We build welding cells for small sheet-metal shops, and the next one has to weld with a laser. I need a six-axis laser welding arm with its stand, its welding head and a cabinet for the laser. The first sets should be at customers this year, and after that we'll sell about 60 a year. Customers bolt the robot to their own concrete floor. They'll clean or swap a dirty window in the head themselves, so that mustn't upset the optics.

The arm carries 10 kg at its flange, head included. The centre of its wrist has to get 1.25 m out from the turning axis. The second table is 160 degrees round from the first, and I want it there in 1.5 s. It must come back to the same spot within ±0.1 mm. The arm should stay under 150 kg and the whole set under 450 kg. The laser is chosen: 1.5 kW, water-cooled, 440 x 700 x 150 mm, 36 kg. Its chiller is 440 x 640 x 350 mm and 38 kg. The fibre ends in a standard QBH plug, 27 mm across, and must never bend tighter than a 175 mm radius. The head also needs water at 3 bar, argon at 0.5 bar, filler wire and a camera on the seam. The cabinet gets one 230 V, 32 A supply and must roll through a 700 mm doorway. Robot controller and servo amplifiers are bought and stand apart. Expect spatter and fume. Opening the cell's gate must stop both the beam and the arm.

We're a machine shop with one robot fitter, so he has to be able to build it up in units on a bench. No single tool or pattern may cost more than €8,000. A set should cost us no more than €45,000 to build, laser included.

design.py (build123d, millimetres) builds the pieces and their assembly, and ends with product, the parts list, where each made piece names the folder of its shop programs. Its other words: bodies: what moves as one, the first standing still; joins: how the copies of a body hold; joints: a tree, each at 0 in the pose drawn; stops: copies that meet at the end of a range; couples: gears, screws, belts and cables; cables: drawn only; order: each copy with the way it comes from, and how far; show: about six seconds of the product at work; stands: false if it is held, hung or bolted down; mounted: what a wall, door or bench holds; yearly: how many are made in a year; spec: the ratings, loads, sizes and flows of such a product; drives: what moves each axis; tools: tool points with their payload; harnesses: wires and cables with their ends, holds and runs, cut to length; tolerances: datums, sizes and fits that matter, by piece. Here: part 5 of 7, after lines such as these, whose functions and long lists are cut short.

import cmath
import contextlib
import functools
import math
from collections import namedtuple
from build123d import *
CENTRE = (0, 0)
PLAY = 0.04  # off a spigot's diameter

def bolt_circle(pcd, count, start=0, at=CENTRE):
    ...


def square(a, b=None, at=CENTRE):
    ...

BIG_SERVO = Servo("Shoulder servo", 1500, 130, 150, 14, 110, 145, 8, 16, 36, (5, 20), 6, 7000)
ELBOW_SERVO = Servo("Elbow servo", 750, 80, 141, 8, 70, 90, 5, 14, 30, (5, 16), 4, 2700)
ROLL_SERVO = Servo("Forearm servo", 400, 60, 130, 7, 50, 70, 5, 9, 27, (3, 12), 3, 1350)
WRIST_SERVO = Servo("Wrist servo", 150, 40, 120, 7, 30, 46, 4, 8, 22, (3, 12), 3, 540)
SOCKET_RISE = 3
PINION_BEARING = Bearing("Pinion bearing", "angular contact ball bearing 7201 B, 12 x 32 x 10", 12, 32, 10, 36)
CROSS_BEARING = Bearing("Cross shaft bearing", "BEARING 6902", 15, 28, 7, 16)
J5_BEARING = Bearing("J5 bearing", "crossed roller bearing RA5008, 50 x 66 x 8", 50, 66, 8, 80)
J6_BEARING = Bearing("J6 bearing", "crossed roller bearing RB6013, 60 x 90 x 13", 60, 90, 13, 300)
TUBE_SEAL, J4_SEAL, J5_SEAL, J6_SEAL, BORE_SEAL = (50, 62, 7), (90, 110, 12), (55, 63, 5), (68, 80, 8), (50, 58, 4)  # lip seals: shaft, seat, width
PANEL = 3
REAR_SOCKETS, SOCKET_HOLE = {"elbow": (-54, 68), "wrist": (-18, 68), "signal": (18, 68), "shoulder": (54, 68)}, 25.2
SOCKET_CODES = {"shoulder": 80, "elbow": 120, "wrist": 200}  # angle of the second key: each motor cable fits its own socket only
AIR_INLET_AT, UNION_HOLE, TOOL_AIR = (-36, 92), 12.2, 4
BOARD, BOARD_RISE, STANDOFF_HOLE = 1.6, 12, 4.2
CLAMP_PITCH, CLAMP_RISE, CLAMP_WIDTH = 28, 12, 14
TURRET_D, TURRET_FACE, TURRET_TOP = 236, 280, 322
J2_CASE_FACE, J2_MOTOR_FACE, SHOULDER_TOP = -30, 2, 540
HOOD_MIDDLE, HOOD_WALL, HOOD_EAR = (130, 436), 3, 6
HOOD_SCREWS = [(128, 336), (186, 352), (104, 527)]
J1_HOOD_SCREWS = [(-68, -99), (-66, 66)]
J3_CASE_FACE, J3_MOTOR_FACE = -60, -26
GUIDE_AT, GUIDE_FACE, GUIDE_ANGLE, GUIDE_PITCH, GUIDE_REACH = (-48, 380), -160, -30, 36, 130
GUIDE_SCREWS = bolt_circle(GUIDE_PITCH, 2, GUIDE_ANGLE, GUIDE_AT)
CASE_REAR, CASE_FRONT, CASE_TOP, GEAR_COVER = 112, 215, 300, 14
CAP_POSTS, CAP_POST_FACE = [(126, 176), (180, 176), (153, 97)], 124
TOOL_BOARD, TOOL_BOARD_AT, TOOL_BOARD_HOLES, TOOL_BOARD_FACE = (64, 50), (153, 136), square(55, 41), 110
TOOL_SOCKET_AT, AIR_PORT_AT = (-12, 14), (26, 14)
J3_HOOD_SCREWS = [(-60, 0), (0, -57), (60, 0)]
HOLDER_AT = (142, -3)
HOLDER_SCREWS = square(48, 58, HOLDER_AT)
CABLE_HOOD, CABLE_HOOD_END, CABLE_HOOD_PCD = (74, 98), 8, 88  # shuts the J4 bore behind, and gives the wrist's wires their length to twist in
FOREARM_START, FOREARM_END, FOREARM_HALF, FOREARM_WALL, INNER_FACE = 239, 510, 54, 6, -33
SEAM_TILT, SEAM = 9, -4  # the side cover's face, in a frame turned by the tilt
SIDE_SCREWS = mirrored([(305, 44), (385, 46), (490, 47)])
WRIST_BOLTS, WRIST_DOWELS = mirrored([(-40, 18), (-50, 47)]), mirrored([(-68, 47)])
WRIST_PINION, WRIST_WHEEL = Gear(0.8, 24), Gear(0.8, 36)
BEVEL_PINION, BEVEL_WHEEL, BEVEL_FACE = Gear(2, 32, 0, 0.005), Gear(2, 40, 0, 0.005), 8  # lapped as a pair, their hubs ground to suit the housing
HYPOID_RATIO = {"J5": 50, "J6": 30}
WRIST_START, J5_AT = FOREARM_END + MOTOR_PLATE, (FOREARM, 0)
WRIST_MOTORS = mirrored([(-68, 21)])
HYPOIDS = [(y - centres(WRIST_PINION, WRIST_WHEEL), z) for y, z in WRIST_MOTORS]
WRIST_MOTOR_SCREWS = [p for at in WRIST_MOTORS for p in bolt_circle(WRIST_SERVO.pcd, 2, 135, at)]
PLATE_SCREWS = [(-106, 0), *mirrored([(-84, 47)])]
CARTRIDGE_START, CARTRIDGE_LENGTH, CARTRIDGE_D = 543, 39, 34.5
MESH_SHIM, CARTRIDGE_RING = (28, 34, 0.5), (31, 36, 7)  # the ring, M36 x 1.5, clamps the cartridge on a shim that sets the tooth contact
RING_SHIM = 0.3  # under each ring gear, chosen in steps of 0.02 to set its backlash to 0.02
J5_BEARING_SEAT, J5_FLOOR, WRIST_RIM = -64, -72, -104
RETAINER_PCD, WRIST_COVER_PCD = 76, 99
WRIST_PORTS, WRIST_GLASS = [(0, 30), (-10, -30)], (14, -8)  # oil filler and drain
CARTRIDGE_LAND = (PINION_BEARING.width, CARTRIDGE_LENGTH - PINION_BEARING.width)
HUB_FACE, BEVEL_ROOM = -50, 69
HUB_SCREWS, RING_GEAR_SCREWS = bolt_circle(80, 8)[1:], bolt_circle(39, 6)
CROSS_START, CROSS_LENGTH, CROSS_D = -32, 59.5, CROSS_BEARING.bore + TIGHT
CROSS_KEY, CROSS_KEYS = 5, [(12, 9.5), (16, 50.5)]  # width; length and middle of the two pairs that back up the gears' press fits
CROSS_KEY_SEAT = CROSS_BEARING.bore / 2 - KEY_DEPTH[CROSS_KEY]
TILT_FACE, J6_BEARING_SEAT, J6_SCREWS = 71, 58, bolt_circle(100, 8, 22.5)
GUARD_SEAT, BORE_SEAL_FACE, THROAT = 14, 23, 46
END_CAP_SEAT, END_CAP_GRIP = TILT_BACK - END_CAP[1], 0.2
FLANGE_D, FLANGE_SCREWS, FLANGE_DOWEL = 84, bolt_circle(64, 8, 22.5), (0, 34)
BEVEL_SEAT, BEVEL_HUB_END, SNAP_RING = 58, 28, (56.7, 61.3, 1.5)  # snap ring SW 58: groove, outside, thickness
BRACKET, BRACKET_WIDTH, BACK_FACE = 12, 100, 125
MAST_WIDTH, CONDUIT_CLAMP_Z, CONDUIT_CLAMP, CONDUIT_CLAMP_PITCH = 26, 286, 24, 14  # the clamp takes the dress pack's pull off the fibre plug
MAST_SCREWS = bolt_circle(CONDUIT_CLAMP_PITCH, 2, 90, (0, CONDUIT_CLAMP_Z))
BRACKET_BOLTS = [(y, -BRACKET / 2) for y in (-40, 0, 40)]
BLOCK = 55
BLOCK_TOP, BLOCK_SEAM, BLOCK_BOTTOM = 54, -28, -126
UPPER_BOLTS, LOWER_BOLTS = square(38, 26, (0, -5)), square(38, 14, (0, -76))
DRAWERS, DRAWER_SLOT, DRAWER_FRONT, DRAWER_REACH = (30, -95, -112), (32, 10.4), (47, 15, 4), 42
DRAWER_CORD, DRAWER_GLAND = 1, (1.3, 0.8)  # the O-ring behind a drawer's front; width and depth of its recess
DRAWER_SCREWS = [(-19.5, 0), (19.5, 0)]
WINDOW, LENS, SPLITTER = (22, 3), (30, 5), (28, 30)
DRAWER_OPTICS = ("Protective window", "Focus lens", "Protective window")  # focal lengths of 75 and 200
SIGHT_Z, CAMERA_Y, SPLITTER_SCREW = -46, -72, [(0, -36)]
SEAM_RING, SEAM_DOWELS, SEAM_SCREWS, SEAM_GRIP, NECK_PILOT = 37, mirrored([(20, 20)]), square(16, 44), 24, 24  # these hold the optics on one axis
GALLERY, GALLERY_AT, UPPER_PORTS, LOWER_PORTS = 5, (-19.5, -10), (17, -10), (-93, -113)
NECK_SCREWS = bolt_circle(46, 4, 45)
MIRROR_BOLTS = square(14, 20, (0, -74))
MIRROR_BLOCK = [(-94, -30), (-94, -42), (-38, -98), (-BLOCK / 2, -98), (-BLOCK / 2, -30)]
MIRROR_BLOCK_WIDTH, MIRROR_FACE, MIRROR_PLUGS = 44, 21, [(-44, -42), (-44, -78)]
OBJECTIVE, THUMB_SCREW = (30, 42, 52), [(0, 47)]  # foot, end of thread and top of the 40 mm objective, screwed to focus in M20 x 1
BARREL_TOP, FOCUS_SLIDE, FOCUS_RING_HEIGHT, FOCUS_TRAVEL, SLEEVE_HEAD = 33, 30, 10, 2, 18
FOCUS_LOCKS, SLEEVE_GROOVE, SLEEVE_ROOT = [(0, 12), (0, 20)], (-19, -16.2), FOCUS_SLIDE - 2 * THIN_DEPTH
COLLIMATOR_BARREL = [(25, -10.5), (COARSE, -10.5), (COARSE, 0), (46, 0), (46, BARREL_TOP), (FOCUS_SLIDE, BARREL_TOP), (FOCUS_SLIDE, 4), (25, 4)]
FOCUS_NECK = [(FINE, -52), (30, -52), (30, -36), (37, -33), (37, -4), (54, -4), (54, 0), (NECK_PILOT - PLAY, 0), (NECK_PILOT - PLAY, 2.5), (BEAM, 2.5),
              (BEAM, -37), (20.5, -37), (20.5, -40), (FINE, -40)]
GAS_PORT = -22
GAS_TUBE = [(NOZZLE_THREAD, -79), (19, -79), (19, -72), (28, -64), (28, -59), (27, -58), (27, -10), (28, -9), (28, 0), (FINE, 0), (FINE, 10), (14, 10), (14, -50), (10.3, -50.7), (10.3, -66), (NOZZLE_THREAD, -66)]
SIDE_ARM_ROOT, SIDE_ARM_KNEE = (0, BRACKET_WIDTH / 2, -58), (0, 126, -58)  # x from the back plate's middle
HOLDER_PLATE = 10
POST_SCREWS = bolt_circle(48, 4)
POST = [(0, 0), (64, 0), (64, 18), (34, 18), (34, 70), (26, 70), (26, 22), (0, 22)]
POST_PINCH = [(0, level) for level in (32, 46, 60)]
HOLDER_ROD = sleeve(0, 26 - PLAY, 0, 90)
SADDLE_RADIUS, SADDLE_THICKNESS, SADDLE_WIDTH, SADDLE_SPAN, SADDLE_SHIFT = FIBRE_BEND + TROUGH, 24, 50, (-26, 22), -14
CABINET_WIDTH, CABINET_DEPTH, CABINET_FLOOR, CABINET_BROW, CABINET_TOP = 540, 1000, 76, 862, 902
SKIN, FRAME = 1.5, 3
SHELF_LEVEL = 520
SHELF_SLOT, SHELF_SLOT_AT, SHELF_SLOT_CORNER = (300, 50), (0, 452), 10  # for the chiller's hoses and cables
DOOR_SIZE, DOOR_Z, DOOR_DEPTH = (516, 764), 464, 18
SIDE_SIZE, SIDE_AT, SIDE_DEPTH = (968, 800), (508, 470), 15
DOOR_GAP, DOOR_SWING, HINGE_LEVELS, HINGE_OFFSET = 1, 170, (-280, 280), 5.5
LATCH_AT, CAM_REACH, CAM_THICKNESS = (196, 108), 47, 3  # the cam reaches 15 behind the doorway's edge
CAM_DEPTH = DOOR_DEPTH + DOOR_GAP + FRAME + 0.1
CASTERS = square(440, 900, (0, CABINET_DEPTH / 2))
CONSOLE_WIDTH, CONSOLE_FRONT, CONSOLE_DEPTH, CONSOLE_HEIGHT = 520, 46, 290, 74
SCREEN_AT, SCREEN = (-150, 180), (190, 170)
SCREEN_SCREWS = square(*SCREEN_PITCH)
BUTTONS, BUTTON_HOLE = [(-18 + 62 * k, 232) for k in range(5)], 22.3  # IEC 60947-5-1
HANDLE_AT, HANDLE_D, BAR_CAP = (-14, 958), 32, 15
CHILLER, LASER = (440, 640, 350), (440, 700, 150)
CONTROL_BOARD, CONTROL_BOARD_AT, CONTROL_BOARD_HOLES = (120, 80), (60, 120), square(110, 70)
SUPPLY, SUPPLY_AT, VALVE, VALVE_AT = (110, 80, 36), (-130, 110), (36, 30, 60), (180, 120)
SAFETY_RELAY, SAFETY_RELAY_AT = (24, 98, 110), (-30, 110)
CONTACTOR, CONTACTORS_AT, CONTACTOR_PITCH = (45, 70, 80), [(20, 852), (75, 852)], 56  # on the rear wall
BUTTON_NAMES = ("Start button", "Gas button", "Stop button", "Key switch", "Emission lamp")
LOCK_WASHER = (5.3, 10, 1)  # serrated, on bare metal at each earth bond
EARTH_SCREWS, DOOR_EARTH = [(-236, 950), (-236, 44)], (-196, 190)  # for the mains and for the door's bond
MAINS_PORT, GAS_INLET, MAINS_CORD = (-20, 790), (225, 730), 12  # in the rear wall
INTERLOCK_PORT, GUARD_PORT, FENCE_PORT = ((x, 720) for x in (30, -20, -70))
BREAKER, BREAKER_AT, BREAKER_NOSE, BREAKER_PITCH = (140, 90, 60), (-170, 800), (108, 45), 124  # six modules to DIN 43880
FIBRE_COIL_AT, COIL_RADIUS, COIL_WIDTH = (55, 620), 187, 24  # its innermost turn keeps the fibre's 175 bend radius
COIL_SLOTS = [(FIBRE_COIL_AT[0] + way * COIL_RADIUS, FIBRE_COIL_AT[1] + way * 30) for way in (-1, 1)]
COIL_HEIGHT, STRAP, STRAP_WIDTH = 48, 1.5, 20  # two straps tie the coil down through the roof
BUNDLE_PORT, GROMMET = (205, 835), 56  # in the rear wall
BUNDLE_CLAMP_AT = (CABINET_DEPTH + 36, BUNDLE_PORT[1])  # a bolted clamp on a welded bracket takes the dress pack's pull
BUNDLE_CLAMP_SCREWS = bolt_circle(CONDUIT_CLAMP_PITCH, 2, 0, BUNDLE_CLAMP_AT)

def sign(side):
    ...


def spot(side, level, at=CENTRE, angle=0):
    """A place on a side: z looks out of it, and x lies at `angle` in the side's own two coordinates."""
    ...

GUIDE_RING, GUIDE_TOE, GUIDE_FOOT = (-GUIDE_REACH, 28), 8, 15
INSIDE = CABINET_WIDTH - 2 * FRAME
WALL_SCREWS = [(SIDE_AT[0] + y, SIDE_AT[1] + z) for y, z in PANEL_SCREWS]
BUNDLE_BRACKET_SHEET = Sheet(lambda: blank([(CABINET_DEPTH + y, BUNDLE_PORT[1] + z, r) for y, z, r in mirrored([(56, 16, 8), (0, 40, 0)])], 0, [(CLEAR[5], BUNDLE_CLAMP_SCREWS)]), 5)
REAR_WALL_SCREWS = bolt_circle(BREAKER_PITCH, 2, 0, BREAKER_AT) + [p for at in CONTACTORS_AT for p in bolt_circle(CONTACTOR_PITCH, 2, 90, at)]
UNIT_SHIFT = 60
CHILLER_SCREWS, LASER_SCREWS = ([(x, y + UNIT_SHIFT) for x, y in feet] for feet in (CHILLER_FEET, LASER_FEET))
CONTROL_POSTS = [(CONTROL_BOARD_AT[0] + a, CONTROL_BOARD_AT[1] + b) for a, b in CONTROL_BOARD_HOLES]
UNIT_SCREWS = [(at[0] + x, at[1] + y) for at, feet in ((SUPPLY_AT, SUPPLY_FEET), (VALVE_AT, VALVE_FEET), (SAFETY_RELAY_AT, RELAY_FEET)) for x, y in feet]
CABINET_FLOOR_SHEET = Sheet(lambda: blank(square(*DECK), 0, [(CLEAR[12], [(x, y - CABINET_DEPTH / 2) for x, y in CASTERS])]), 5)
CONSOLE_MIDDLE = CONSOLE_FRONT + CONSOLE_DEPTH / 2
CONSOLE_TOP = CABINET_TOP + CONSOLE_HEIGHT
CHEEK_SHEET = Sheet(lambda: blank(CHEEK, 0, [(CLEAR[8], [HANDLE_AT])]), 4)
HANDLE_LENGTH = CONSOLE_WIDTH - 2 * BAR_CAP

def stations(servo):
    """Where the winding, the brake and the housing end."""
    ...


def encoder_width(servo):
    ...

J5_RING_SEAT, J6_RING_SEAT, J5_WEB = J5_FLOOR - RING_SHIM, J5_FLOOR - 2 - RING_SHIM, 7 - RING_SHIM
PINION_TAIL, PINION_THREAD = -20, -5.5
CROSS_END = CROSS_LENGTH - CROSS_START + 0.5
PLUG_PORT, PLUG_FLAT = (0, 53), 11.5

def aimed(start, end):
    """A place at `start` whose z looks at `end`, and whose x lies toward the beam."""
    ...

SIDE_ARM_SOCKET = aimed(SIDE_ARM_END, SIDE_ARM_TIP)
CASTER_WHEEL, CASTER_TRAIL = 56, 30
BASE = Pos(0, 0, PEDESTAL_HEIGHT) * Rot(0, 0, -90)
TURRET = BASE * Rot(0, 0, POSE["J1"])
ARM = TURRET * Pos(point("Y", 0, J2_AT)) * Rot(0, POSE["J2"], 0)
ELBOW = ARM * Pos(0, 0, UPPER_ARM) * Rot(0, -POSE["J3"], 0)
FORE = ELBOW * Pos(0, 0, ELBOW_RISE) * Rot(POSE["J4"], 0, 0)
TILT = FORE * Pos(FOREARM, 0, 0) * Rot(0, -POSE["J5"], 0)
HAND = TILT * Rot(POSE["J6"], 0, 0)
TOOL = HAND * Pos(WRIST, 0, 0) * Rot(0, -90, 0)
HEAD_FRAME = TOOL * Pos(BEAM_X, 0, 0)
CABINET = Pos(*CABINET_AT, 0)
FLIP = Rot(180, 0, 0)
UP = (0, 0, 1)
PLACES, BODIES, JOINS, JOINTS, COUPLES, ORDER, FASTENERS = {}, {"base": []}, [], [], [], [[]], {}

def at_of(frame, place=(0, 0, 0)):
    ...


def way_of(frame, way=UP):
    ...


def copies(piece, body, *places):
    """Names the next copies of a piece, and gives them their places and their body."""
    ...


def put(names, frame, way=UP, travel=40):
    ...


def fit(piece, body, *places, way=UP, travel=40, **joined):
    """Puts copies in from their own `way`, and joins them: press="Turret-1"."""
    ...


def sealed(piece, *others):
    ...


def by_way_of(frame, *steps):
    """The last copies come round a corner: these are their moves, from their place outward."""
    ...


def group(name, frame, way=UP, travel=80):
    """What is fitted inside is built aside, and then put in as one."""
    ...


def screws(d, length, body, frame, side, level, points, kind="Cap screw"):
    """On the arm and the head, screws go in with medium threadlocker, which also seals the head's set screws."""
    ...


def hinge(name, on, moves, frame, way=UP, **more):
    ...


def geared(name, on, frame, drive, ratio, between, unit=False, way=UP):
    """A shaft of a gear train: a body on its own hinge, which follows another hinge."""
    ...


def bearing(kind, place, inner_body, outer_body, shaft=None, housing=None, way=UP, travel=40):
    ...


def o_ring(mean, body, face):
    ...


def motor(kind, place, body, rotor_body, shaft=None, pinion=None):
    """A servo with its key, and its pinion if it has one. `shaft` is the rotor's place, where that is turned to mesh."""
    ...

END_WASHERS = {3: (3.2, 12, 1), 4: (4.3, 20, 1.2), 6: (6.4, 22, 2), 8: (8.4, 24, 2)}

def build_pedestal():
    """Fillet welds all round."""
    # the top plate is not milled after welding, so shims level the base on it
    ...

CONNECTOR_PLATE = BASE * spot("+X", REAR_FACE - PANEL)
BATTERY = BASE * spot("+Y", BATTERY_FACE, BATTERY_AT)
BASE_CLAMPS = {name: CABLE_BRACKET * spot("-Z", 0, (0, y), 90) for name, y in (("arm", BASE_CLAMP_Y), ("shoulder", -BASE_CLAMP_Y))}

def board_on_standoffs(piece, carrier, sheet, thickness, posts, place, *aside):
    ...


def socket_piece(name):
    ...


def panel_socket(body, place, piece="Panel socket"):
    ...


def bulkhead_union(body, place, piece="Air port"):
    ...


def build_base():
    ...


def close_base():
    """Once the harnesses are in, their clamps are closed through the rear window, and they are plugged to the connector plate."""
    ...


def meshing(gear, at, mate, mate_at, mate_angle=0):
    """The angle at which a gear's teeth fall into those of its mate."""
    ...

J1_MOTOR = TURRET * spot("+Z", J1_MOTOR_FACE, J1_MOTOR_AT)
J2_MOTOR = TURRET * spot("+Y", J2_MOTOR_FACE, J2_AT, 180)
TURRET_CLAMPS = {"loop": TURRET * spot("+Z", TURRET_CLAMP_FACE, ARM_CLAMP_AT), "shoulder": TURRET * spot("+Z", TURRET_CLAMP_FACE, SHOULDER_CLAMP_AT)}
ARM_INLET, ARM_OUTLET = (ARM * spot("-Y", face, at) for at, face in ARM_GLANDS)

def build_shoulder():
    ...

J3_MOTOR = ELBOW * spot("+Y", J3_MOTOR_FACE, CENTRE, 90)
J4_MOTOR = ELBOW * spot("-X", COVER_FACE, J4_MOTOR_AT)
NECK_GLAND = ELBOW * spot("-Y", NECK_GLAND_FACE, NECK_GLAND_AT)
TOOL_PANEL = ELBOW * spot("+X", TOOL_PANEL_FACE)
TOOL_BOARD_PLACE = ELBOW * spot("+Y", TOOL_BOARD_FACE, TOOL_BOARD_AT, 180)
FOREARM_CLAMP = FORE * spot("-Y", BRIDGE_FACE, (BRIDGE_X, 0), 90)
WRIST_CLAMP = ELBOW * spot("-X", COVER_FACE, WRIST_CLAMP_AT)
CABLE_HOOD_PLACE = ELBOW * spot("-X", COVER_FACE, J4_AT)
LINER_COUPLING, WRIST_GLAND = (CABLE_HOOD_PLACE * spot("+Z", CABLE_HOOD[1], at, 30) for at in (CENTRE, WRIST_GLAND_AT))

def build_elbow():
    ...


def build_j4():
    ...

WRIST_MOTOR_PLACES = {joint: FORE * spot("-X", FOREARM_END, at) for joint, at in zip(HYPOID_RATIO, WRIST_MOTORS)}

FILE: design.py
def build_wrist():
    back, hub, plate = (0, 0, -1), TILT * spot("-Y", HUB_FACE), FORE * spot("+X", FOREARM_END)
    cross = TILT * spot("-Y", 0, CENTRE, 180 / BEVEL_PINION.teeth)

    def key_pair(length, middle):
        for angle in (0, 180):
            fit(f"Key {CROSS_KEY}x{length}", "J6 cross shaft", cross * Rot(0, 0, angle) * Pos(CROSS_KEY_SEAT, 0, middle - CROSS_START), way=(1, 0, 0), press="Cross shaft-1")

    with group("wrist unit", FORE, (1, 0, 0), 150):
        fit("Wrist housing", "forearm", FORE)
        fit("J5 seal", "forearm", FORE * spot("-Y", J5_BEARING_SEAT + 6.5, J5_AT), travel=60, press="Wrist housing-1")
        bearing(J5_BEARING, FORE * spot("-Y", J5_BEARING_SEAT, J5_AT), "wrist", "forearm", "J5 hub-1", "Wrist housing-1", travel=60)
        fit("J5 retainer", "forearm", FORE * spot("-Y", J5_FLOOR, J5_AT), travel=50)
        screws(3, 8, "forearm", FORE, "-Y", J5_FLOOR - 2.9, bolt_circle(RETAINER_PCD, 6, 0, J5_AT), "Countersunk screw")
        with group("tilting housing", hub, back, 60):
            fit("Tilting housing", "wrist", TILT)
            fit("Wrist ring", "wrist", TILT * spot("+X", GUARD_SEAT), travel=70, press="Tilting housing-1")
            fit("Bore seal", "wrist", TILT * spot("+X", BORE_SEAL_FACE - BORE_SEAL[2]), travel=70, press="Tilting housing-1")
            with group("flange", TILT, (1, 0, 0)):
                fit("Tool flange", "flange", HAND * spot("+X", 0))
                with group("J6 retainer with seal", TILT, (-1, 0, 0)):
                    sealed(fit("J6 retainer", "wrist", TILT * spot("+X", TILT_FACE)), "Tilting housing-1")
                    fit("J6 seal", "wrist", TILT * spot("-X", TILT_FACE + 5 + J6_SEAL[2]), way=back, press="J6 retainer-1")
                bearing(J6_BEARING, TILT * spot("+X", J6_BEARING_SEAT), "flange", "wrist", "Tool flange-1", "Tilting housing-1", back, 70)
                fit("J6 bevel wheel", "flange", TILT * spot("+X", 0), way=back, travel=60, press="Tool flange-1")
                fit("Snap ring", "flange", TILT * spot("-X", BEVEL_HUB_END), travel=20, snap="Tool flange-1")
            screws(4, 16, "wrist", TILT, "+X", TILT_FACE + 9, J6_SCREWS)
            with group("J5 hub", hub):
                sealed(fit("J5 hub", "wrist", hub), "Tilting housing-1")
                bearing(CROSS_BEARING, hub * Pos(0, 0, -2), "J6 cross shaft", "wrist", "Cross shaft-1", "J5 hub-1", back)
                fit("Cross shaft spacer", "J6 cross shaft", hub)
                bearing(CROSS_BEARING, hub * Pos(0, 0, 17), "J6 cross shaft", "wrist", "Cross shaft-1", "J5 hub-1")
                with group("cross shaft", hub, back):
                    fit("Cross shaft", "J6 cross shaft", cross * Pos(0, 0, -CROSS_START))
                    key_pair(*CROSS_KEYS[0])
                    fit("J6 bevel pinion", "J6 cross shaft", cross, travel=70, press="Cross shaft-1")
                fit("J6 ring shim", "J6 cross shaft", cross * Pos(0, 0, -J6_RING_SEAT - RING_SHIM))
                key_pair(*CROSS_KEYS[1])
            screws(4, 12, "wrist", hub, "+Z", 5.9, HUB_SCREWS, "Countersunk screw")
        fit("J5 ring shim", "wrist", TILT * spot("-Y", J5_FLOOR), travel=50)
        fit("J5 ring gear", "wrist", TILT * spot("-Y", J5_RING_SEAT), travel=50)
        screws(4, 12, "wrist", TILT, "-Y", J5_RING_SEAT - J5_WEB + 0.1, RING_GEAR_SCREWS, "Countersunk screw")
        fit("J6 ring gear", "J6 cross shaft", cross * Pos(0, 0, -J6_RING_SEAT), travel=50, press="Cross shaft-1")  # the shaft's head stands on an anvil, so the balls take no force
        fit("End washer M4", "J6 cross shaft", cross * Pos(0, 0, CROSS_END))
        screws(4, 8, "J6 cross shaft", cross, "+Z", CROSS_END + END_WASHERS[4][2], [CENTRE], "Button screw")
        fit("End cap", "wrist", TILT * spot("+Y", END_CAP_SEAT), travel=90, press="Tilting housing-1")
        geared("J6 cross shaft", "wrist", hub, "J6", -BEVEL_WHEEL.teeth / BEVEL_PINION.teeth, ["J6 bevel pinion-1", "J6 bevel wheel-1"])
        for k, ((joint, ratio), at) in enumerate(zip(HYPOID_RATIO.items(), HYPOIDS)):
            place, body, pinion = FORE * spot("+X", CARTRIDGE_START, at), f"{joint} hypoid", f"{joint} hypoid pinion-1"
            fit("Mesh shim", "forearm", place * Pos(0, 0, CARTRIDGE_LENGTH), way=back, travel=80)
            with group(f"{joint} cartridge", place, back, 130):
                cartridge = fit("Pinion cartridge", "forearm", place)
                bearing(PINION_BEARING, place * Pos(0, 0, CARTRIDGE_LAND[1]), body, "forearm", pinion, cartridge)
                fit(f"{joint} hypoid pinion", body, place, travel=80)
                fit("Pinion spacer", body, place, way=back, travel=60)
                bearing(PINION_BEARING, place, body, "forearm", pinion, cartridge, back)
                fit("Pinion lock nut", body, place * Pos(0, 0, -4), way=back)
                fit("Wrist gear", body, place * Pos(0, 0, PINION_TAIL), way=back, press=pinion)
            fit("Cartridge ring", "forearm", place * Pos(0, 0, -CARTRIDGE_RING[2]), way=back)
            geared(body, "forearm", place, ("J5", "J6 cross shaft")[k], ratio, [pinion, f"{joint} ring gear-1"], True)  # a lapped pair without a housing
        cover = FORE * spot("-Y", WRIST_RIM, J5_AT)
        sealed(fit("Wrist cover", "forearm", cover), "Wrist housing-1")
        screws(4, 10, "forearm", cover, "+Z", 4, bolt_circle(WRIST_COVER_PCD, 6), "Button screw")
        screws(6, 8, "forearm", cover, "+Z", 10, WRIST_PORTS, "Seal bolt")
        fit("Sight glass", "forearm", cover * spot("+Z", 10, WRIST_GLASS))
        fit("Wrist dowel", "forearm", *[FORE * spot("-X", WRIST_START + 8, at) for at in WRIST_DOWELS], press="Wrist housing-1")
        with group("wrist motors", plate, back):
            sealed(fit("Wrist motor plate", "forearm", plate), "Wrist housing-1", "Forearm-1", "Wrist servo housing-1", "Wrist servo housing-2")
            for k, (joint, place) in enumerate(WRIST_MOTOR_PLACES.items()):
                with group(f"{joint} motor", place):
                    shaft = FORE * spot("-X", FOREARM_END, WRIST_MOTORS[k], meshing(WRIST_PINION, WRIST_MOTORS[k], WRIST_WHEEL, HYPOIDS[k]))
                    motor(WRIST_SERVO, place, "forearm", f"{joint} rotor", shaft, "Wrist pinion")
                geared(f"{joint} rotor", "forearm", place * FLIP, f"{joint} hypoid", -WRIST_WHEEL.teeth / WRIST_PINION.teeth, [f"Wrist pinion-{k + 1}", f"Wrist gear-{k + 1}"])
            screws(4, 12, "forearm", plate, "-Z", -WRIST_SERVO.flange, WRIST_MOTOR_SCREWS)
        screws(4, 12, "forearm", plate, "-Z", 5, PLATE_SCREWS)
    screws(5, 30, "forearm", FORE, "+X", WRIST_START + 8, WRIST_BOLTS)
    by_way_of(FORE, (56, 0, 0), (0, 20, 0), (-40, 0, 0), (0, 120, 0))


def close_covers():
    fit("Tool board", "elbow", TOOL_BOARD_PLACE, travel=60)
    screws(3, 6, "elbow", TOOL_BOARD_PLACE, "+Z", BOARD, TOOL_BOARD_HOLES, "Button screw")
    with group("J4 cable hood", CABLE_HOOD_PLACE, travel=110):
        fit("J4 cable hood", "elbow", CABLE_HOOD_PLACE)
        bulkhead_union("elbow", LINER_COUPLING, "Liner coupling")
        fit("Wrist gland", "elbow", WRIST_GLAND)
        fit("Wrist gland nut", "elbow", WRIST_GLAND * spot("-Z", -PANEL), travel=100)
    screws(4, 12, "elbow", CABLE_HOOD_PLACE, "+Z", HOOD_EAR, bolt_circle(CABLE_HOOD_PCD, 3))
    fit("Forearm gasket", "forearm", FORE * Rot(0, 0, -SEAM_TILT) * spot("-Y", SEAM))
    fit("Forearm end gasket", "forearm", FORE * spot("-X", FOREARM_END), way=(-1, 0, 0), glue="Wrist motor plate-1")  # self-adhesive
    fit("Forearm cover", "forearm", FORE, way=(0, -1, 0), travel=70)
    screws(4, 25, "forearm", FORE * Rot(0, 0, -SEAM_TILT), "-Y", SEAM - 17, SIDE_SCREWS)
    fit("Elbow cap", "elbow", ELBOW, way=(0, 1, 0), travel=100)
    screws(4, 12, "elbow", ELBOW, "+Y", CAP_POST_FACE + 4, CAP_POSTS)
    fit("J3 motor hood", "elbow", ELBOW, way=(0, 1, 0), travel=170)
    screws(4, 12, "elbow", ELBOW, "+Y", J3_MOTOR_FACE + HOOD_EAR, J3_HOOD_SCREWS)
    fit("J1 motor hood", "turret", TURRET)
    by_way_of(TURRET, (0, 0, 170), (-300, 0, 0))
    screws(4, 12, "turret", TURRET, "+Z", TURRET_TOP + 1 + HOOD_EAR, J1_HOOD_SCREWS)
    with group("shoulder hood", TURRET, (0, 1, 0), 180):
        fit("Shoulder hood", "turret", TURRET)
        fit("Insert M4", "turret", *[TURRET * spot("-Y", J2_MOTOR_FACE, at) for at in HOOD_SCREWS], press="Shoulder hood-1")  # knurled, and set hot
    screws(4, 35, "turret", TURRET, "-Y", J2_CASE_FACE + 3, HOOD_SCREWS[:2])
    by_way_of(TURRET, (0, -260, 0))
    screws(4, 35, "turret", TURRET, "-Y", J2_CASE_FACE + 3, HOOD_SCREWS[2:])
    by_way_of(TURRET, (0, -41, 0), (0, 0, 70), (0, 300, 0))


BACK_PLATE = TOOL * spot("+X", BACK_FACE)
COLLIMATOR = HEAD_FRAME * Pos(0, 0, BLOCK_TOP)
BARREL = COLLIMATOR * Pos(0, 0, 34)
FOCUS_SLEEVE_PLACE = BARREL * Pos(0, 0, BARREL_TOP + FOCUS_RING_HEIGHT + FOCUS_TRAVEL)
FIBRE_SOCKET = FOCUS_SLEEVE_PLACE * Pos(0, 0, SLEEVE_HEAD)
CAMERA_PLACE = HEAD_FRAME * Pos(0, CAMERA_Y, MIRROR_BLOCK[0][1] + 56)
CONDUIT_CLAMP_PLACE = HEAD_FRAME * Pos(0, 0, CONDUIT_CLAMP_Z)
SIDE_ARM = TOOL * Pos(BACK_FACE + BRACKET / 2, 0, 0)
HOSE_ELBOWS = {"plug in": FIBRE_SOCKET * spot("-Y", -PLUG_FLAT, PLUG_PORT, 90), "plug out": FIBRE_SOCKET * spot("+Y", PLUG_FLAT, PLUG_PORT, 215),  # the water's order
               **{name: HEAD_FRAME * spot("+Y", BLOCK / 2, (GALLERY_AT[0], level), angle)
                  for name, level, angle in zip(("upper in", "upper out", "lower in", "lower out"), UPPER_PORTS + LOWER_PORTS, (90, 270, 90, 45))},
               "gas": HEAD_FRAME * spot("-Y", -17, (0, BLOCK_BOTTOM + GAS_PORT), 180)}


def build_head():
    down = (0, 0, -1)
    fit("Dowel", "flange", TOOL * spot("-Z", 8, FLANGE_DOWEL[::-1]), press="Tool flange-1")
    fit("Flange plate", "flange", TOOL * Pos(0, 0, -BRACKET), way=down)
    screws(5, 20, "flange", TOOL, "-Z", -BRACKET, FLANGE_SCREWS)
    fit("Back plate", "flange", BACK_PLATE)
    screws(6, 20, "flange", BACK_PLATE, "+Z", 5, BRACKET_BOLTS)
    with group("optics", BACK_PLATE):
        fit("Lower head block", "flange", HEAD_FRAME)
        screws(6, 6, "flange", HEAD_FRAME, "-Z", BLOCK_BOTTOM + 1, [GALLERY_AT], "Sealing plug")
        fit("Beam splitter", "flange", HEAD_FRAME * Pos(0, 0, SIGHT_Z))
        screws(4, 12, "flange", HEAD_FRAME, "-X", (PLAY - SPLITTER[0]) / 2 - 12, SPLITTER_SCREW, "Set screw")
        fit("Mirror block", "flange", HEAD_FRAME, way=(0, -1, 0))
        screws(4, 20, "flange", HEAD_FRAME, "-Y", -40, MIRROR_BOLTS)
        fit("Camera mirror", "flange", HEAD_FRAME * Pos(0, CAMERA_Y, SIGHT_Z - 9), glue="Mirror block-1")
        screws(3, 6, "flange", HEAD_FRAME, "+X", MIRROR_FACE, MIRROR_PLUGS, "Button screw")
        fit("Camera tube", "flange", CAMERA_PLACE * Pos(0, 0, -56))
        screws(3, 8, "flange", CAMERA_PLACE, "+Z", 3 - 56, square(30), "Button screw")
        fit("Camera objective", "flange", CAMERA_PLACE * Pos(0, 0, -56))
        for side in ("-Y", "+Y"):
            screws(3, 10, "flange", CAMERA_PLACE * Pos(0, 0, -56), side, sign(side) * 19, THUMB_SCREW, "Thumb screw")
        put([name for part in ("body", "front", "back") for name in copies(f"Camera {part}", "flange", CAMERA_PLACE)], CAMERA_PLACE)
        neck = HEAD_FRAME * Pos(0, 0, BLOCK_BOTTOM)
        fit("Focus neck", "flange", neck, way=down)
        screws(3, 8, "flange", neck, "-Z", -4, NECK_SCREWS, "Button screw")
        fit("Gas tube", "flange", neck * Pos(0, 0, FOCUS_NECK[0][1]), way=down)
        fit("Nozzle", "flange", NOZZLE_PLACE, way=down)
        fit("Dowel", "flange", *[HEAD_FRAME * spot("+Z", BLOCK_SEAM - 8, at) for at in SEAM_DOWELS], press="Lower head block-1")
        o_ring(SEAM_RING, "flange", HEAD_FRAME * Pos(0, 0, BLOCK_SEAM))
        with group("upper block", HEAD_FRAME):
            fit("Upper head block", "flange", HEAD_FRAME)
            screws(6, 6, "flange", HEAD_FRAME, "-Z", BLOCK_SEAM + 1, [GALLERY_AT], "Sealing plug")
        screws(3, 30, "flange", HEAD_FRAME, "+Z", BLOCK_SEAM + SEAM_GRIP, SEAM_SCREWS)
        by_way_of(HEAD_FRAME, (0, 0, 100))
        fit("Collimator mount", "flange", COLLIMATOR)
        fit("Collimator lens", "flange", COLLIMATOR * Pos(0, 0, 17))
        fit("O-ring 28", "flange", COLLIMATOR * Pos(0, 0, (17 + LENS[1] + 34 + COLLIMATOR_BARREL[0][1]) / 2))
        fit("Collimator barrel", "flange", BARREL)
        with group("focus sleeve", BARREL):
            fit("Focus sleeve", "flange", FOCUS_SLEEVE_PLACE)
            fit("Focus ring", "flange", BARREL * Pos(0, 0, BARREL_TOP), way=down)
            fit("O-ring 28", "flange", FOCUS_SLEEVE_PLACE * Pos(0, 0, sum(SLEEVE_GROOVE) / 2), way=down)
        screws(4, 8, "flange", BARREL, "-Y", (PLAY - FOCUS_SLIDE) / 2 - 8, FOCUS_LOCKS, "Set screw")
        put(copies("Fibre socket", "flange", FIBRE_SOCKET) + copies("Fibre plug", "flange", FIBRE_SOCKET), FIBRE_SOCKET)
        for place in HOSE_ELBOWS.values():
            fit("Hose elbow", "flange", place, travel=10)
    screws(5, 20, "flange", BACK_PLATE, "-Z", 0, LOWER_BOLTS + UPPER_BOLTS)
    fit("Conduit clamp", "flange", CONDUIT_CLAMP_PLACE, way=(1, 0, 0))
    screws(5, 20, "flange", BACK_PLATE, "-Z", 0, MAST_SCREWS)
    for k, (level, optic) in enumerate(zip(DRAWERS, DRAWER_OPTICS)):
        drawer = HEAD_FRAME * Pos(BLOCK / 2, 0, level)
        with group(f"drawer {k + 1}", drawer, (1, 0, 0), 50):
            fit("Window drawer", "flange", drawer)
            fit("Drawer O-ring", "flange", drawer * Pos(-DRAWER_GLAND[1] / 2, 0, 0), way=(-1, 0, 0), travel=50)
            fit(optic, "flange", drawer * Pos(-BLOCK / 2, 0, 0))
            fit("Optic seal", "flange", drawer * Pos(-BLOCK / 2, 0, WINDOW[1]))
        screws(3, 10, "flange", drawer, "+X", DRAWER_FRONT[2], DRAWER_SCREWS, "Thumb screw")
    parts = {"stud": SIDE_ARM * aimed(SIDE_ARM_ROOT, SIDE_ARM_KNEE), "links": SIDE_ARM}
    put([name for part, place in parts.items() for name in copies(f"Side arm {part}", "flange", place)], parts["stud"], travel=15)
    fit("Wire guide", "flange", SIDE_ARM * SIDE_ARM_SOCKET, travel=15)


NOZZLE_PLACE = HEAD_FRAME * Pos(0, 0, BLOCK_BOTTOM + FOCUS_NECK[0][1] + GAS_TUBE[0][1])
HOLDER = ELBOW * spot("+Z", CASE_TOP + HOLDER_PLATE, HOLDER_AT)
SADDLE = HOLDER * Pos(0, 0, POST[-1][1] + HOLDER_ROD[-1][1])
SADDLE_AXIS = SADDLE * Pos(SADDLE_SHIFT, 0, 2 + SADDLE_THICKNESS - SADDLE_RADIUS)
GUIDE = ARM * spot("-Y", GUIDE_FACE, GUIDE_AT, GUIDE_ANGLE)


def build_holder():
    fit("Bundle guide", "upper arm", GUIDE)
    for at, grip, length in zip(GUIDE_SCREWS, (GUIDE_TOE, GUIDE_FOOT), (20, 25)):
        fit("End washer M6", "upper arm", ARM * spot("-Y", GUIDE_FACE - grip, at))
        screws(6, length, "upper arm", ARM, "-Y", GUIDE_FACE - grip - END_WASHERS[6][2], [at])
    fit("Holder plate", "elbow", ELBOW * Pos(0, 0, CASE_TOP))
    screws(6, 20, "elbow", ELBOW, "+Z", CASE_TOP + HOLDER_PLATE, HOLDER_SCREWS)
    fit("Holder post", "elbow", HOLDER)
    screws(5, 25, "elbow", HOLDER, "+Z", 18, POST_SCREWS)
    fit("Holder rod", "elbow", HOLDER * Pos(0, 0, POST[-1][1]), travel=60)
    for side in ("+X", "+Y"):
        screws(4, 4, "elbow", HOLDER, side, HOLDER_ROD[1][0] / 2 + 4, POST_PINCH, "Set screw")
    fit("Saddle", "elbow", SADDLE)
    fit("End washer M8", "elbow", SADDLE * Pos(0, 0, 6))
    screws(8, 20, "elbow", SADDLE, "+Z", 8, [CENTRE])


SHELF = CABINET * Pos(0, 0, SHELF_LEVEL - 2)
CONTROL_BOARD_PLACE = SHELF * spot("+Z", 2 + BOARD_RISE, CONTROL_BOARD_AT)
DOOR = CABINET * spot("-Y", -DOOR_DEPTH - DOOR_GAP, (0, DOOR_Z))
UNIT_Y = CABINET_DEPTH / 2 + UNIT_SHIFT
BUNDLE_PORT_PLACE = CABINET * spot("+Y", CABINET_DEPTH, BUNDLE_PORT)
MAINS_PLACE, GAS_INLET_PLACE = (CABINET * spot("+Y", CABINET_DEPTH, at) for at in (MAINS_PORT, GAS_INLET))
INTERLOCK_PLACE, GUARD_PLACE, FENCE_PLACE = (CABINET * spot("+Y", CABINET_DEPTH, at) for at in (INTERLOCK_PORT, GUARD_PORT, FENCE_PORT))
CONTACTOR_PLACES = [CABINET * spot("-Y", CABINET_DEPTH - FRAME, at) for at in CONTACTORS_AT]
FIBRE_COIL = CABINET * spot("+Z", CABINET_TOP + STRAP, FIBRE_COIL_AT)
BUNDLE_CLAMP = CABINET * spot("+Y", BUNDLE_CLAMP_AT[0], BUNDLE_PORT, 180)

def build_cabinet():
    """The frame's seams are stitch welds. What stands inside comes in through the open sides and the doorway."""
    middle, down, over, deck = CABINET * Pos(0, CABINET_DEPTH / 2, 0), (0, 0, -1), Rot(0, 180, 0), CABINET_FLOOR + CABINET_FLOOR_SHEET.thickness
    with group("cabinet", CABINET, (-1, 0, 0), 100):
        floor = fit("Cabinet floor", "base", middle * Pos(0, 0, CABINET_FLOOR))
        sides = [fit("Side frame", "base", CABINET * spot("+X", -CABINET_WIDTH / 2), way=down, travel=80, weld=floor)]
        with group("shelf", CABINET, (1, 0, 0)):
            shelf = fit("Shelf", "base", middle * Pos(0, 0, SHELF_LEVEL) * over, weld=sides)
            fit("Clinch nut M5", "base", *[middle * spot("-Z", SHELF_LEVEL - 2, at) for at in LASER_SCREWS],
                *[SHELF * spot("-Z", 0, at) for at in UNIT_SCREWS + EARTH_SCREWS], travel=10, press=shelf)  # clinched
        sides.append(fit("Side frame", "base", CABINET * spot("+X", INSIDE / 2), travel=80, weld=[floor, shelf]))
        front = fit("Front frame", "base", CABINET * spot("+Y", 0, CENTRE, 180), way=down, travel=100, weld=[floor, *sides])
        rear = fit("Rear wall", "base", CABINET * spot("-Y", CABINET_DEPTH), way=down, weld=[floor, *sides])
        fit("Bundle bracket", "base", CABINET * spot("+X", BUNDLE_PORT[0] + BLOCK / 2), way=(1, 0, 0), weld=rear)
        roof = fit("Cabinet roof", "base", CABINET * Pos(0, 0, CABINET_TOP - FRAME), weld=[front, rear, *sides])
        console = fit("Console", "base", CABINET * Pos(0, CONSOLE_MIDDLE, CONSOLE_TOP) * over, way=down, weld=roof)
        fit("Console cheek", "base", *[CABINET * spot("+X", x) for x in (-CONSOLE_WIDTH / 2 - CHEEK_SHEET.thickness, CONSOLE_WIDTH / 2)], way=(0, 1, 0), travel=90, weld=[console, roof])
        for side, frame in zip(("-X", "+X"), sides):
            fit("Panel boss", "base", *[CABINET * spot(side, sign(side) * CABINET_WIDTH / 2, at) for at in WALL_SCREWS], weld=frame)
        pivots = [CABINET * Pos(-DOOR_SIZE[0] / 2 - HINGE_OFFSET, -HINGE_OFFSET, DOOR_Z + level) for level in HINGE_LEVELS]
        fit("Hinge pin", "base", *[pivot * Rot(0, 0, 90) for pivot in pivots], way=(-1, 0, 0), weld=front)
        fit("Push bar cap", "base", *[CABINET * spot("+X", x) for x in (-CONSOLE_WIDTH / 2, HANDLE_LENGTH / 2)], way=(0, 1, 0), travel=90)
        fit("Push bar", "base", CABINET * spot("+X", -HANDLE_LENGTH / 2, HANDLE_AT), way=(0, 1, 0))
        for side in ("-X", "+X"):
            screws(8, 35, "base", CABINET, side, sign(side) * (CONSOLE_WIDTH / 2 + CHEEK_SHEET.thickness), [HANDLE_AT], "Button screw")
        for x, y in CASTERS:
            fork = CABINET * spot("+Z", CABINET_FLOOR, (x, y), 270)
            put(copies("Caster fork", "base", fork) + copies("Caster wheel", "base", fork * spot("+Y", 0, (CASTER_TRAIL, CASTER_WHEEL / 2 - CABINET_FLOOR))), fork, down)
            fit("Thin nut M12", "base", CABINET * spot("+Z", deck, (x, y)))
            by_way_of(CABINET, (0, 0, 90), (0, CABINET_DEPTH / 2 - y, 0), (x, 0, 0))
        fit("Shelf grommet", "base", middle * spot("+Z", SHELF_LEVEL, SHELF_SLOT_AT), snap=shelf)
        by_way_of(CABINET, (0, 0, 60), (0, -200, 0), (600, 0, 0))
        for piece, level, points in (("Chiller", deck, CHILLER_SCREWS), ("Laser source", SHELF_LEVEL, LASER_SCREWS)):
            fit(piece, "base", CABINET * Pos(0, UNIT_Y, level))
            by_way_of(CABINET, (0, 0, 50), (600, 0, 0))
            for hand in (-1, 1):
                screws(5, 8, "base", middle, "+Z", level + 3, [at for at in points if at[0] * hand > 0])
                by_way_of(CABINET, (0, 0, 90), (100 * hand, 0, 0))
        fit("Power supply", "base", CABINET * spot("+Z", SHELF_LEVEL, SUPPLY_AT), way=(0, -1, 0), travel=200)
        fit("Gas valve", "base", CABINET * spot("+Z", SHELF_LEVEL, VALVE_AT), way=(0, -1, 0), travel=200)
        fit("Safety relay", "base", CABINET * spot("+Z", SHELF_LEVEL, SAFETY_RELAY_AT), way=(0, -1, 0), travel=200)
        screws(5, 8, "base", CABINET, "+Z", SHELF_LEVEL + 3, UNIT_SCREWS)
        by_way_of(CABINET, (0, 0, 130), (0, -250, 0))
        for at, inward in zip(EARTH_SCREWS, (-60, 60)):
            fit("Serrated washer", "base", CABINET * spot("+Z", SHELF_LEVEL, at))
            by_way_of(CABINET, (0, 0, 60), (0, inward, 0), (-150, 0, 0))
            screws(5, 10, "base", CABINET, "+Z", SHELF_LEVEL + LOCK_WASHER[2], [at], "Earth screw")
            by_way_of(CABINET, (0, 0, 60), (0, inward, 0), (-150, 0, 0))
        board_on_standoffs("Interlock board", shelf, SHELF, 2, CONTROL_POSTS, CONTROL_BOARD_PLACE, (0, -250, 0))
        fit("Mains breaker", "base", CABINET * spot("+Y", CABINET_DEPTH - FRAME, BREAKER_AT, 180))
        by_way_of(CABINET, (0, -150, 0), (0, 0, -60), (-200, 0, 0))
        fit("Laser contactor", "base", *CONTACTOR_PLACES)
        by_way_of(CABINET, (0, -150, 0), (0, 0, -100), (400, 0, 0))
        screws(4, 10, "base", CABINET, "+Y", CABINET_DEPTH, REAR_WALL_SCREWS, "Button screw")
        panel_socket("base", MAINS_PLACE, "Mains gland")
        for place in (INTERLOCK_PLACE, GUARD_PLACE, FENCE_PLACE):
            panel_socket("base", place)
        bulkhead_union("base", GAS_INLET_PLACE, "Gas port")
        screen = CABINET * spot("+Z", CONSOLE_TOP, SCREEN_AT)
        put(copies("Screen case", "base", screen) + copies("Screen glass", "base", screen * Pos(0, 0, 6)), screen)
        JOINS.append(["Screen glass-1", "Screen case-1", "glue"])
        screws(3, 6, "base", screen, "-Z", -SKIN, SCREEN_SCREWS, "Button screw")
        by_way_of(CABINET, (0, 0, -200), (0, -350, 0))
        for piece, at in zip(BUTTON_NAMES, BUTTONS):
            fit(piece, "base", CABINET * spot("+Z", CONSOLE_TOP, at))
            fit("Button nut", "base", CABINET * spot("-Z", CONSOLE_TOP - SKIN, at))
            by_way_of(CABINET, (0, 0, -200), (-at[0], -350, 0))
        fit("Bundle grommet", "base", BUNDLE_PORT_PLACE, snap=rear)
        fit("Conduit clamp", "base", BUNDLE_CLAMP)
        screws(5, 12, "base", CABINET, "+X", BUNDLE_PORT[0] + BLOCK / 2 + BUNDLE_BRACKET_SHEET.thickness, BUNDLE_CLAMP_SCREWS)
        fit("Roof grommet", "base", *[CABINET * spot("+Z", CABINET_TOP, at) for at in COIL_SLOTS], snap=roof)
        coil = fit("Fibre coil", "base", FIBRE_COIL)
        fit("Coil strap", "base", *[FIBRE_COIL * Rot(0, 0, angle) * Pos(COIL_RADIUS, 0, 0) for angle in (90, 270)], tie=[coil, roof])
        ORDER[-1][-1] = {"put": ORDER[-1][-1]["put"], "in_place": "tied"}
    latch = DOOR * Pos(*LATCH_AT)
    with group("door", DOOR):
        door = fit("Door", "door", DOOR * over)
        fit("Hinge socket", "door", *pivots, way=(-1, 0, 0), weld=door)
        fit("Panel boss", "door", DOOR * spot("-Z", -SKIN, DOOR_EARTH), weld=door)
        fit("Serrated washer", "door", DOOR * spot("-Z", -SIDE_DEPTH, DOOR_EARTH))
        screws(5, 10, "door", DOOR, "-Z", -SIDE_DEPTH - LOCK_WASHER[2], [DOOR_EARTH], "Earth screw")
        put(copies("Door latch", "door", latch) + copies("Lock cover", "door", latch) + copies("Latch lever", "latch", latch), latch)
        fit("Button nut", "door", latch * spot("-Z", -SKIN))
    by_way_of(CABINET, (0, 0, 24), (0, -80, 0))
    fit("Latch cam", "latch", latch * spot("-Z", -CAM_DEPTH))
    by_way_of(CABINET, (0, 85, 0), (0, 0, 60), (150, 0, 0))
    screws(5, 8, "latch", latch, "-Z", -CAM_DEPTH - CAM_THICKNESS, [CENTRE], "Button screw")
    by_way_of(CABINET, (0, 85, 0), (0, 0, 60), (150, 0, 0))
    hinge("door", "base", "door", pivots[0], down, range=[0, DOOR_SWING], after={"latch": 90}, lifts_off=True, holds_by="hand")
    hinge("latch", "door", "latch", latch, down, range=[0, 90], holds_by=["Door latch-1", "Latch lever-1"])
    for side in ("-X", "+X"):
        face = sign(side) * (CABINET_WIDTH / 2 + SIDE_DEPTH)
        fit("Side panel", "base", CABINET * spot(side, face, SIDE_AT, 90 - 90 * sign(side)) * over, way=down)
        fit("Serrated washer", "base", *[CABINET * spot(side, face, at) for at in WALL_SCREWS])
        screws(5, 10, "base", CABINET, side, face + sign(side) * LOCK_WASHER[2], WALL_SCREWS, "Button screw")


for stage in (build_pedestal, build_base, build_shoulder, build_elbow, build_j4, build_wrist, close_covers, close_base, build_head, build_holder, build_cabinet):
    stage()


# ================================================================ wiring
# The robot's controller stands in a cabinet of its own and is left out: its four cables end at the base's sockets.
#   rail               source                         load                                   cable
#   3 x 200 V, 7 A     amplifiers 1 and 2             J1 and J2 motors, 21 A peak            Shoulder harness, AWG18
#   3 x 200 V, 4 A     amplifier 3                    J3 motor, 12 A peak                    Arm harness, AWG20
#   3 x 200 V, 2.4 A   amplifier 4                    J4 motor, 7 A peak                     Arm harness, AWG22
#   3 x 200 V, 1.2 A   amplifiers 5 and 6             J5 and J6 motors, 4 A peak             Arm harness, AWG24
#   24 V, 2.8 A        controller's brake outputs     six spring-applied brakes              with each motor's wires
#   5 V, 0.6 A         controller, encoder board F1   six absolute encoders, RS-485          Signal harness, then a screened cable each
#   6 V, 0.2 mA        four C cells, encoder board F2 the encoders' turn counters            Battery lead
#   24 V, 0.5 A        controller, tool board F1      tool socket: one output, one input     Signal, Arm and Tool harnesses
#   230 V, 27 A        mains breaker: 20, 10 and 2 A  laser source, chiller, 24 V supply     Mains cord, then a cable each; the laser's passes two contactors
#   24 V, 1.2 A        cabinet's supply, board F1     screen, valve, relays and contactors   Control harness
# Each of the safety relay's two channels runs through the stop button, the key switch, the cell's guard switch and the robot's stop output.
# When either opens, both contactors cut the laser's mains and its enable falls. The start button arms it again only if both have dropped.
# Two more contacts of the stop button open the controller's stop channels: that cuts the drives, and the brakes fall in.
# The guard's switch has four positively opening contacts. Its second pair goes on through the fence socket to the controller's two
# fence channels, so an open guard cuts the drives too, but for slow teaching with the pendant's enabling switch held.
SERVOS = {1: (BIG_SERVO, 1, J1_MOTOR, 18, 7), 2: (BIG_SERVO, 2, J2_MOTOR, 18, 7), 3: (ELBOW_SERVO, 1, J3_MOTOR, 20, 4), 4: (ROLL_SERVO, 1, J4_MOTOR, 22, 2.4),
          5: (WRIST_SERVO, 1, WRIST_MOTOR_PLACES["J5"], 24, 1.2), 6: (WRIST_SERVO, 2, WRIST_MOTOR_PLACES["J6"], 24, 1.2)}  # kind, copy, place, AWG, amps
X, Y, DOWN = (1, 0, 0), (0, 1, 0), (0, 0, -1)


def end(on, by, frame, place, out=UP, row=X, **more):
    return {"on": on, "by": by, "at": at_of(frame, place), "out": way_of(frame, out), "row": way_of(frame, row), **more}


def hold(frame, place, along, **by):
    return {**by, "at": at_of(frame, place), "along": way_of(frame, along)}


def clamped(copy, place):
    return hold(place, (0, 0, CLAMP_RISE), Y, by=copy)


def via(frame, *places):
    return [at_of(frame, place) for place in places]


def run(*stops, **more):
    return {"via": list(stops), **more}


def on_board(board, reference, **more):
    return {"board": f"{board} board-1", "ref": reference, **more}


def base_socket(name, pins):
    code = {"keyed": f"second key at {SOCKET_CODES[name]} degrees, on both sides"} if name in SOCKET_CODES else {}
    return end(f"{socket_piece(name)}-1", f"M23 {pins}", CONNECTOR_PLATE, (*REAR_SOCKETS[name], 12), fitted_in_place=True, **code)


def wires(first, second, nets, size, amps, start=1, at=1):
    colours = ("red", "black", "white", "blue", "yellow", "green")
    return [[net, f"{first}.{start + k}", f"{second}.{at + k}", f"{size} {colours[k % len(colours)]}", amps] for k, net in enumerate(nets.split())]


def hose(start, to, d=6, bore=4, colour="white"):
    return {"kind": f"PU hose {d}x{bore} {colour}", "d": d, "from": start, "to": to}


def servo_harness(name, after, axes, holds, runs, ends=(), more=(), hoses=()):
    """Power and brake wires from a base socket, which serves two axes, and a screened cable from the encoder board, to each motor."""
    harness = {"name": name, "after": after, "ends": dict(ends), "holds": holds, "runs": runs, "wires": list(more), "cables": list(hoses)}
    for axis in axes:
        socket, first_pin = ("shoulder", "elbow", "wrist")[(axis - 1) // 2], 1 + 6 * ((axis - 1) % 2)
        kind, copy, place, gauge, amps = SERVOS[axis]
        _, brake, rear = stations(kind)
        housing, encoder, words = f"{kind.name} housing-{copy}", f"{kind.name} encoder-{copy}", {"fitted_in_place": True, "keyed": "numbered, and cut to reach its own socket"}
        if kind is WRIST_SERVO:
            outward = 9 if axis == 5 else -9
            power, signal = end(encoder, "Micro-Fit 2x3", place, (0, outward, kind.length), **words), end(encoder, "JST PA 6", place, (0, -outward, kind.length), **words)
        else:
            plugs = {BIG_SERVO: ("Mini-Fit 2x3", "JST PA 6"), ELBOW_SERVO: ("Micro-Fit 2x3", "JST PA 6"), ROLL_SERVO: ("M17 6", "M12 8")}[kind]  # sealed where no hood covers them
            power = end(housing, plugs[0], place, (kind.frame / 2 + SOCKET_RISE, 0, brake - 8), X, Y, **words)
            signal = end(encoder, plugs[1], place, (encoder_width(kind) / 2 + SOCKET_RISE, 0, rear + 12), X, Y, **words)
        harness["ends"].update({socket: base_socket(socket, 12), f"m{axis}": power, f"e{axis}": signal, f"b{axis}": on_board("Encoder", f"J{axis}", **words)})
        leads = [(f"{net}{axis}", f"AWG{gauge} PTFE flex 600 V {colour}", amps) for net, colour in (("U", "red"), ("V", "white"), ("W", "black"))]
        leads += [("PE", f"AWG{gauge} PTFE flex 600 V green-yellow", 0), (f"BRAKE{axis}", "AWG26 PTFE flex orange", 0.6), (f"BRAKE{axis}R", "AWG26 PTFE flex blue", 0.6)]
        harness["wires"] += [[net, f"{socket}.{first_pin + k}", f"m{axis}.{k + 1}", size, load] for k, (net, size, load) in enumerate(leads)]
        cores = zip(("VENC", "GND", "VBAT", f"A{axis}", f"B{axis}", "SCREEN"), ("red", "black", "orange", "blue", "violet", "grey"))
        harness["cables"].append({"kind": "6x0.08 screened robot cable, PTFE, twisted pairs", "d": 2.8, "from": f"b{axis}", "to": f"e{axis}",
                                  "cores": [[net, str(pin), str(pin), colour, 0.1] for pin, (net, colour) in enumerate(cores, 1)]})
    return harness


# Through J1 and J4 the wires lie loose and greased, without a sleeve, so that each twists by itself. The thickest, the 2.8 encoder
# cables, bear 640 degrees a metre, and take under 580 on the stretch along either axis.
SHOULDER_HARNESS = servo_harness("Shoulder", "Eyebolt-1", (1, 2), {
    "gather": hold(BASE, (-40, 44, 58), (1, -0.2, -0.5)),
    "base": clamped("Shoulder harness clamp-2", BASE_CLAMPS["shoulder"]),
    "turret": clamped("Shoulder harness clamp-1", TURRET_CLAMPS["shoulder"]),
    "fan": hold(TURRET, (10, 108, 384), UP),
}, [
    run("shoulder", 47, "gather"),
    *[run(f"b{axis}", 140, *via(BASE, (-96, 44, 110)), "gather") for axis in (1, 2)],
    run("gather", 112, *via(BASE, (10, 26, 24)), "base", cover="braid"),
    run("base", 374, *via(BASE, (16, 14, 120), (0, 9, 200), (0, 8, 330), (0, 22, 368), (3, 46, 352)), "turret"),
    run("turret", 75, *via(TURRET, (6, 99, 349)), "fan", cover="braid"),
    run("fan", 165, *via(TURRET, (12, 70, 416), (14, 10, 428)), "m1"),
    run("fan", 210, *via(TURRET, (14, 76, 430), (10, 10, 456)), "e1"),
    run("fan", 110, *via(TURRET, (28, 104, 436)), "m2"),
    run("fan", 140, *via(TURRET, (40, 126, 438)), "e2"),
])
ARM_HARNESS = servo_harness("Arm", "Tool board-1", (3, 4, 5, 6), {
    "gather": hold(BASE, (-38, -36, 57), (1, 0, -0.6)),
    "base": clamped("Arm harness clamp-1", BASE_CLAMPS["arm"]),
    "turret": clamped("Loop harness clamp-1", TURRET_CLAMPS["loop"]),
    "arm in": hold(ARM_INLET, (0, 0, 12), UP, by="Conduit gland-1"),
    "arm out": hold(ARM_OUTLET, (0, 0, 12), UP, by="Harness gland-2"),
    "neck": hold(NECK_GLAND, (0, 0, 12), UP, by="Harness gland-1"),
    "split": hold(NECK_GLAND, (0, 0, -36), UP),
    "fan": hold(ELBOW, (96, 24, 36), (-0.6, 0.5, 0.6)),
    "cover": clamped("Wrist harness clamp-1", WRIST_CLAMP),
    "hood": hold(WRIST_GLAND, (0, 0, 12), UP, by="Wrist gland-1"),
    "forearm": clamped("Wrist harness clamp-2", FOREARM_CLAMP),
}, [
    *[run(socket, 55, "gather") for socket in ("elbow", "wrist")],
    run("air in", 125, *via(BASE, (-96, -36, 90)), "gather"),
    *[run(plug, 160, *via(BASE, (-96, -26, 104)), "gather") for plug in ("b3", "b4", "b5", "b6", "io")],
    run("gather", 116, *via(BASE, (8, -26, 20)), "base", cover="braid"),
    run("base", 390, *via(BASE, (16, -14, 120), (0, -9, 200), (0, -6, 330), (4, -22, 372), (11, -48, 356)), "turret"),
    run("turret", 420, *via(TURRET, (30, -160, 334), (70, -236, 390), (92, -244, 470), (88, -206, 520)), "arm in", cover="conduit 17"),
    run("arm in", 505, *via(ARM, (-16, -114, 112), (-30, -120, 170), (-48, -128, 330), (-38, -119, 452), (-31, -130, 494)), "arm out", cover="sleeve"),
    run("arm out", 490, *via(ARM, (-38, -262, 512), (18, -330, 520)), *via(ELBOW, (132, -260, 20), (126, -150, 18)), "neck", cover="sleeve"),
    run("neck", 48, "split", 62, "fan", cover="sleeve"),
    run("split", 64, "air out"),
    run("fan", 155, *via(ELBOW, (68, 18, 60), (30, 12, 66), (4, 40, 69)), "m3"),
    run("fan", 180, *via(ELBOW, (68, 20, 58), (34, 20, 60), (22, 60, 64), (8, 86, 68)), "e3"),
    run("fan", 180, *via(ELBOW, (74, 62, 68), (50, 100, 98), (20, 96, 112)), "m4", cover="sleeve"),
    run("fan", 210, *via(ELBOW, (70, 58, 72), (36, 100, 88), (-10, 92, 104)), "e4", cover="sleeve"),
    run("fan", 215, *via(ELBOW, (92, 70, 34), (124, 106, 38), (132, 114, 80), (146, 136, 100)), "tool", cover="sleeve"),
    run("fan", 105, *via(ELBOW, (82, 52, 76)), "cover", cover="sleeve"),
    run("cover", 275, *via(ELBOW, (78, 50, 152), (40, -4, 153), (-10, -48, 160), (-46, -40, 184)), "hood", cover="sleeve"),
    run("hood", 360, *via(FORE, (90, -16, -2), (180, -15, -8), (262, -16, -2)), "forearm"),
    *[run("forearm", 78, plug) for plug in ("m5", "e5", "m6", "e6")],
], {"io": on_board("Encoder", "J8", fitted_in_place=True), "tool": on_board("Tool", "J1", fitted_in_place=True),
    "air in": end("Air port-2", "fitting", CONNECTOR_PLATE, (*AIR_INLET_AT, 12)), "air out": end("Air port-1", "fitting", TOOL_PANEL, (*AIR_PORT_AT, PANEL - 12), DOWN)},
    wires("io", "tool", "+24V GND RO RI", "AWG26 PTFE flex", 0.5), [hose("air in", "air out", TOOL_AIR, 2.5, "black")])

SIGNALS = "+5V GND " + " ".join(f"A{axis} B{axis}" for axis in SERVOS) + " BATOK +24V RO RI SCREEN"
SHORT_LEADS = [
    {"name": "Signal", "after": "Encoder board-1", "ends": {"socket": base_socket("signal", 19), "board": on_board("Encoder", "J7")},
     "runs": [run("socket", 125, *via(BASE, (-62, 16, 92), (-96, 6, 114)), "board", cover="twisted")], "wires": wires("socket", "board", SIGNALS, "AWG26 PTFE", 0.6)},
    {"name": "Battery", "after": "Battery case-1", "ends": {"case": end("Battery case-1", "lead", BATTERY, (0, 0, -54), DOWN), "board": on_board("Encoder", "J9")},
     "runs": [run("case", 180, *via(BASE, (-40, 66, 130)), "board", cover="twisted")], "wires": wires("case", "board", "CELLS GND", "AWG24", 0.01)},
    {"name": "Tool", "after": "Tool board-1", "ends": {"board": on_board("Tool", "J2"), "socket": end("Tool socket-1", "lead", TOOL_PANEL, (*TOOL_SOCKET_AT, PANEL - 12), DOWN)},
     "runs": [run("socket", 235, *via(ELBOW, (140, 20, 20), (138, 104, 36), (136, 114, 80), (138, 132, 102)), "board", cover="sleeve")],
     "wires": wires("socket", "board", "VTOOL GND OUT IN", "AWG26 PTFE", 0.5)},
]

CHILLER_REAR, LASER_FRONT, LASER_REAR = UNIT_Y + CHILLER[1] / 2, UNIT_Y - LASER[1] / 2, UNIT_Y + LASER[1] / 2
BREAKER_BACK, BREAKER_FOOT, FORWARD = CABINET_DEPTH - FRAME - BREAKER[2], BREAKER_AT[1] - BREAKER[1] / 2, (0, -1, 0)


def lead(name, start, finish, length, places=(), **contents):
    """One wire, cable or hose in the cabinet, from a to b."""
    return {"name": name, "after": "Bundle grommet-1", "ends": {"a": start, "b": finish}, "runs": [run("a", length, *via(CABINET, *places), "b")], **contents}


def terminals(unit, place, out=UP):
    return end(f"{unit}-1", "ferrule", CABINET, place, out, pitch=8)


def mains_cable(section, amps):
    cores = (("L", "brown", amps), ("N", "blue", amps), ("PE", "green-yellow", 0))
    return [{"kind": f"3x{section} cable 300 V", "from": "a", "to": "b", "cores": [[net, str(k), str(k), colour, load] for k, (net, colour, load) in enumerate(cores, 1)]}]


def earth_ring(which):
    return end(f"Earth screw M5x10-{which + 1}", "ring M5", CABINET, (*EARTH_SCREWS[which], SHELF_LEVEL + LOCK_WASHER[2]), X, UP)


def contactor(which, level):
    """A row of terminals on a contactor's front: coil and mirror contact in the middle, line above and load below on the first, the other way round on the second."""
    return end(f"Laser contactor-{which + 1}", "ferrule", CONTACTOR_PLACES[which], (0, level, CONTACTOR[2]), pitch=9)


LASER_WIRES = [["L", "a.1", "b.1", "4 mm2 600 V brown", 18], ["N", "a.2", "b.2", "4 mm2 600 V blue", 18]]
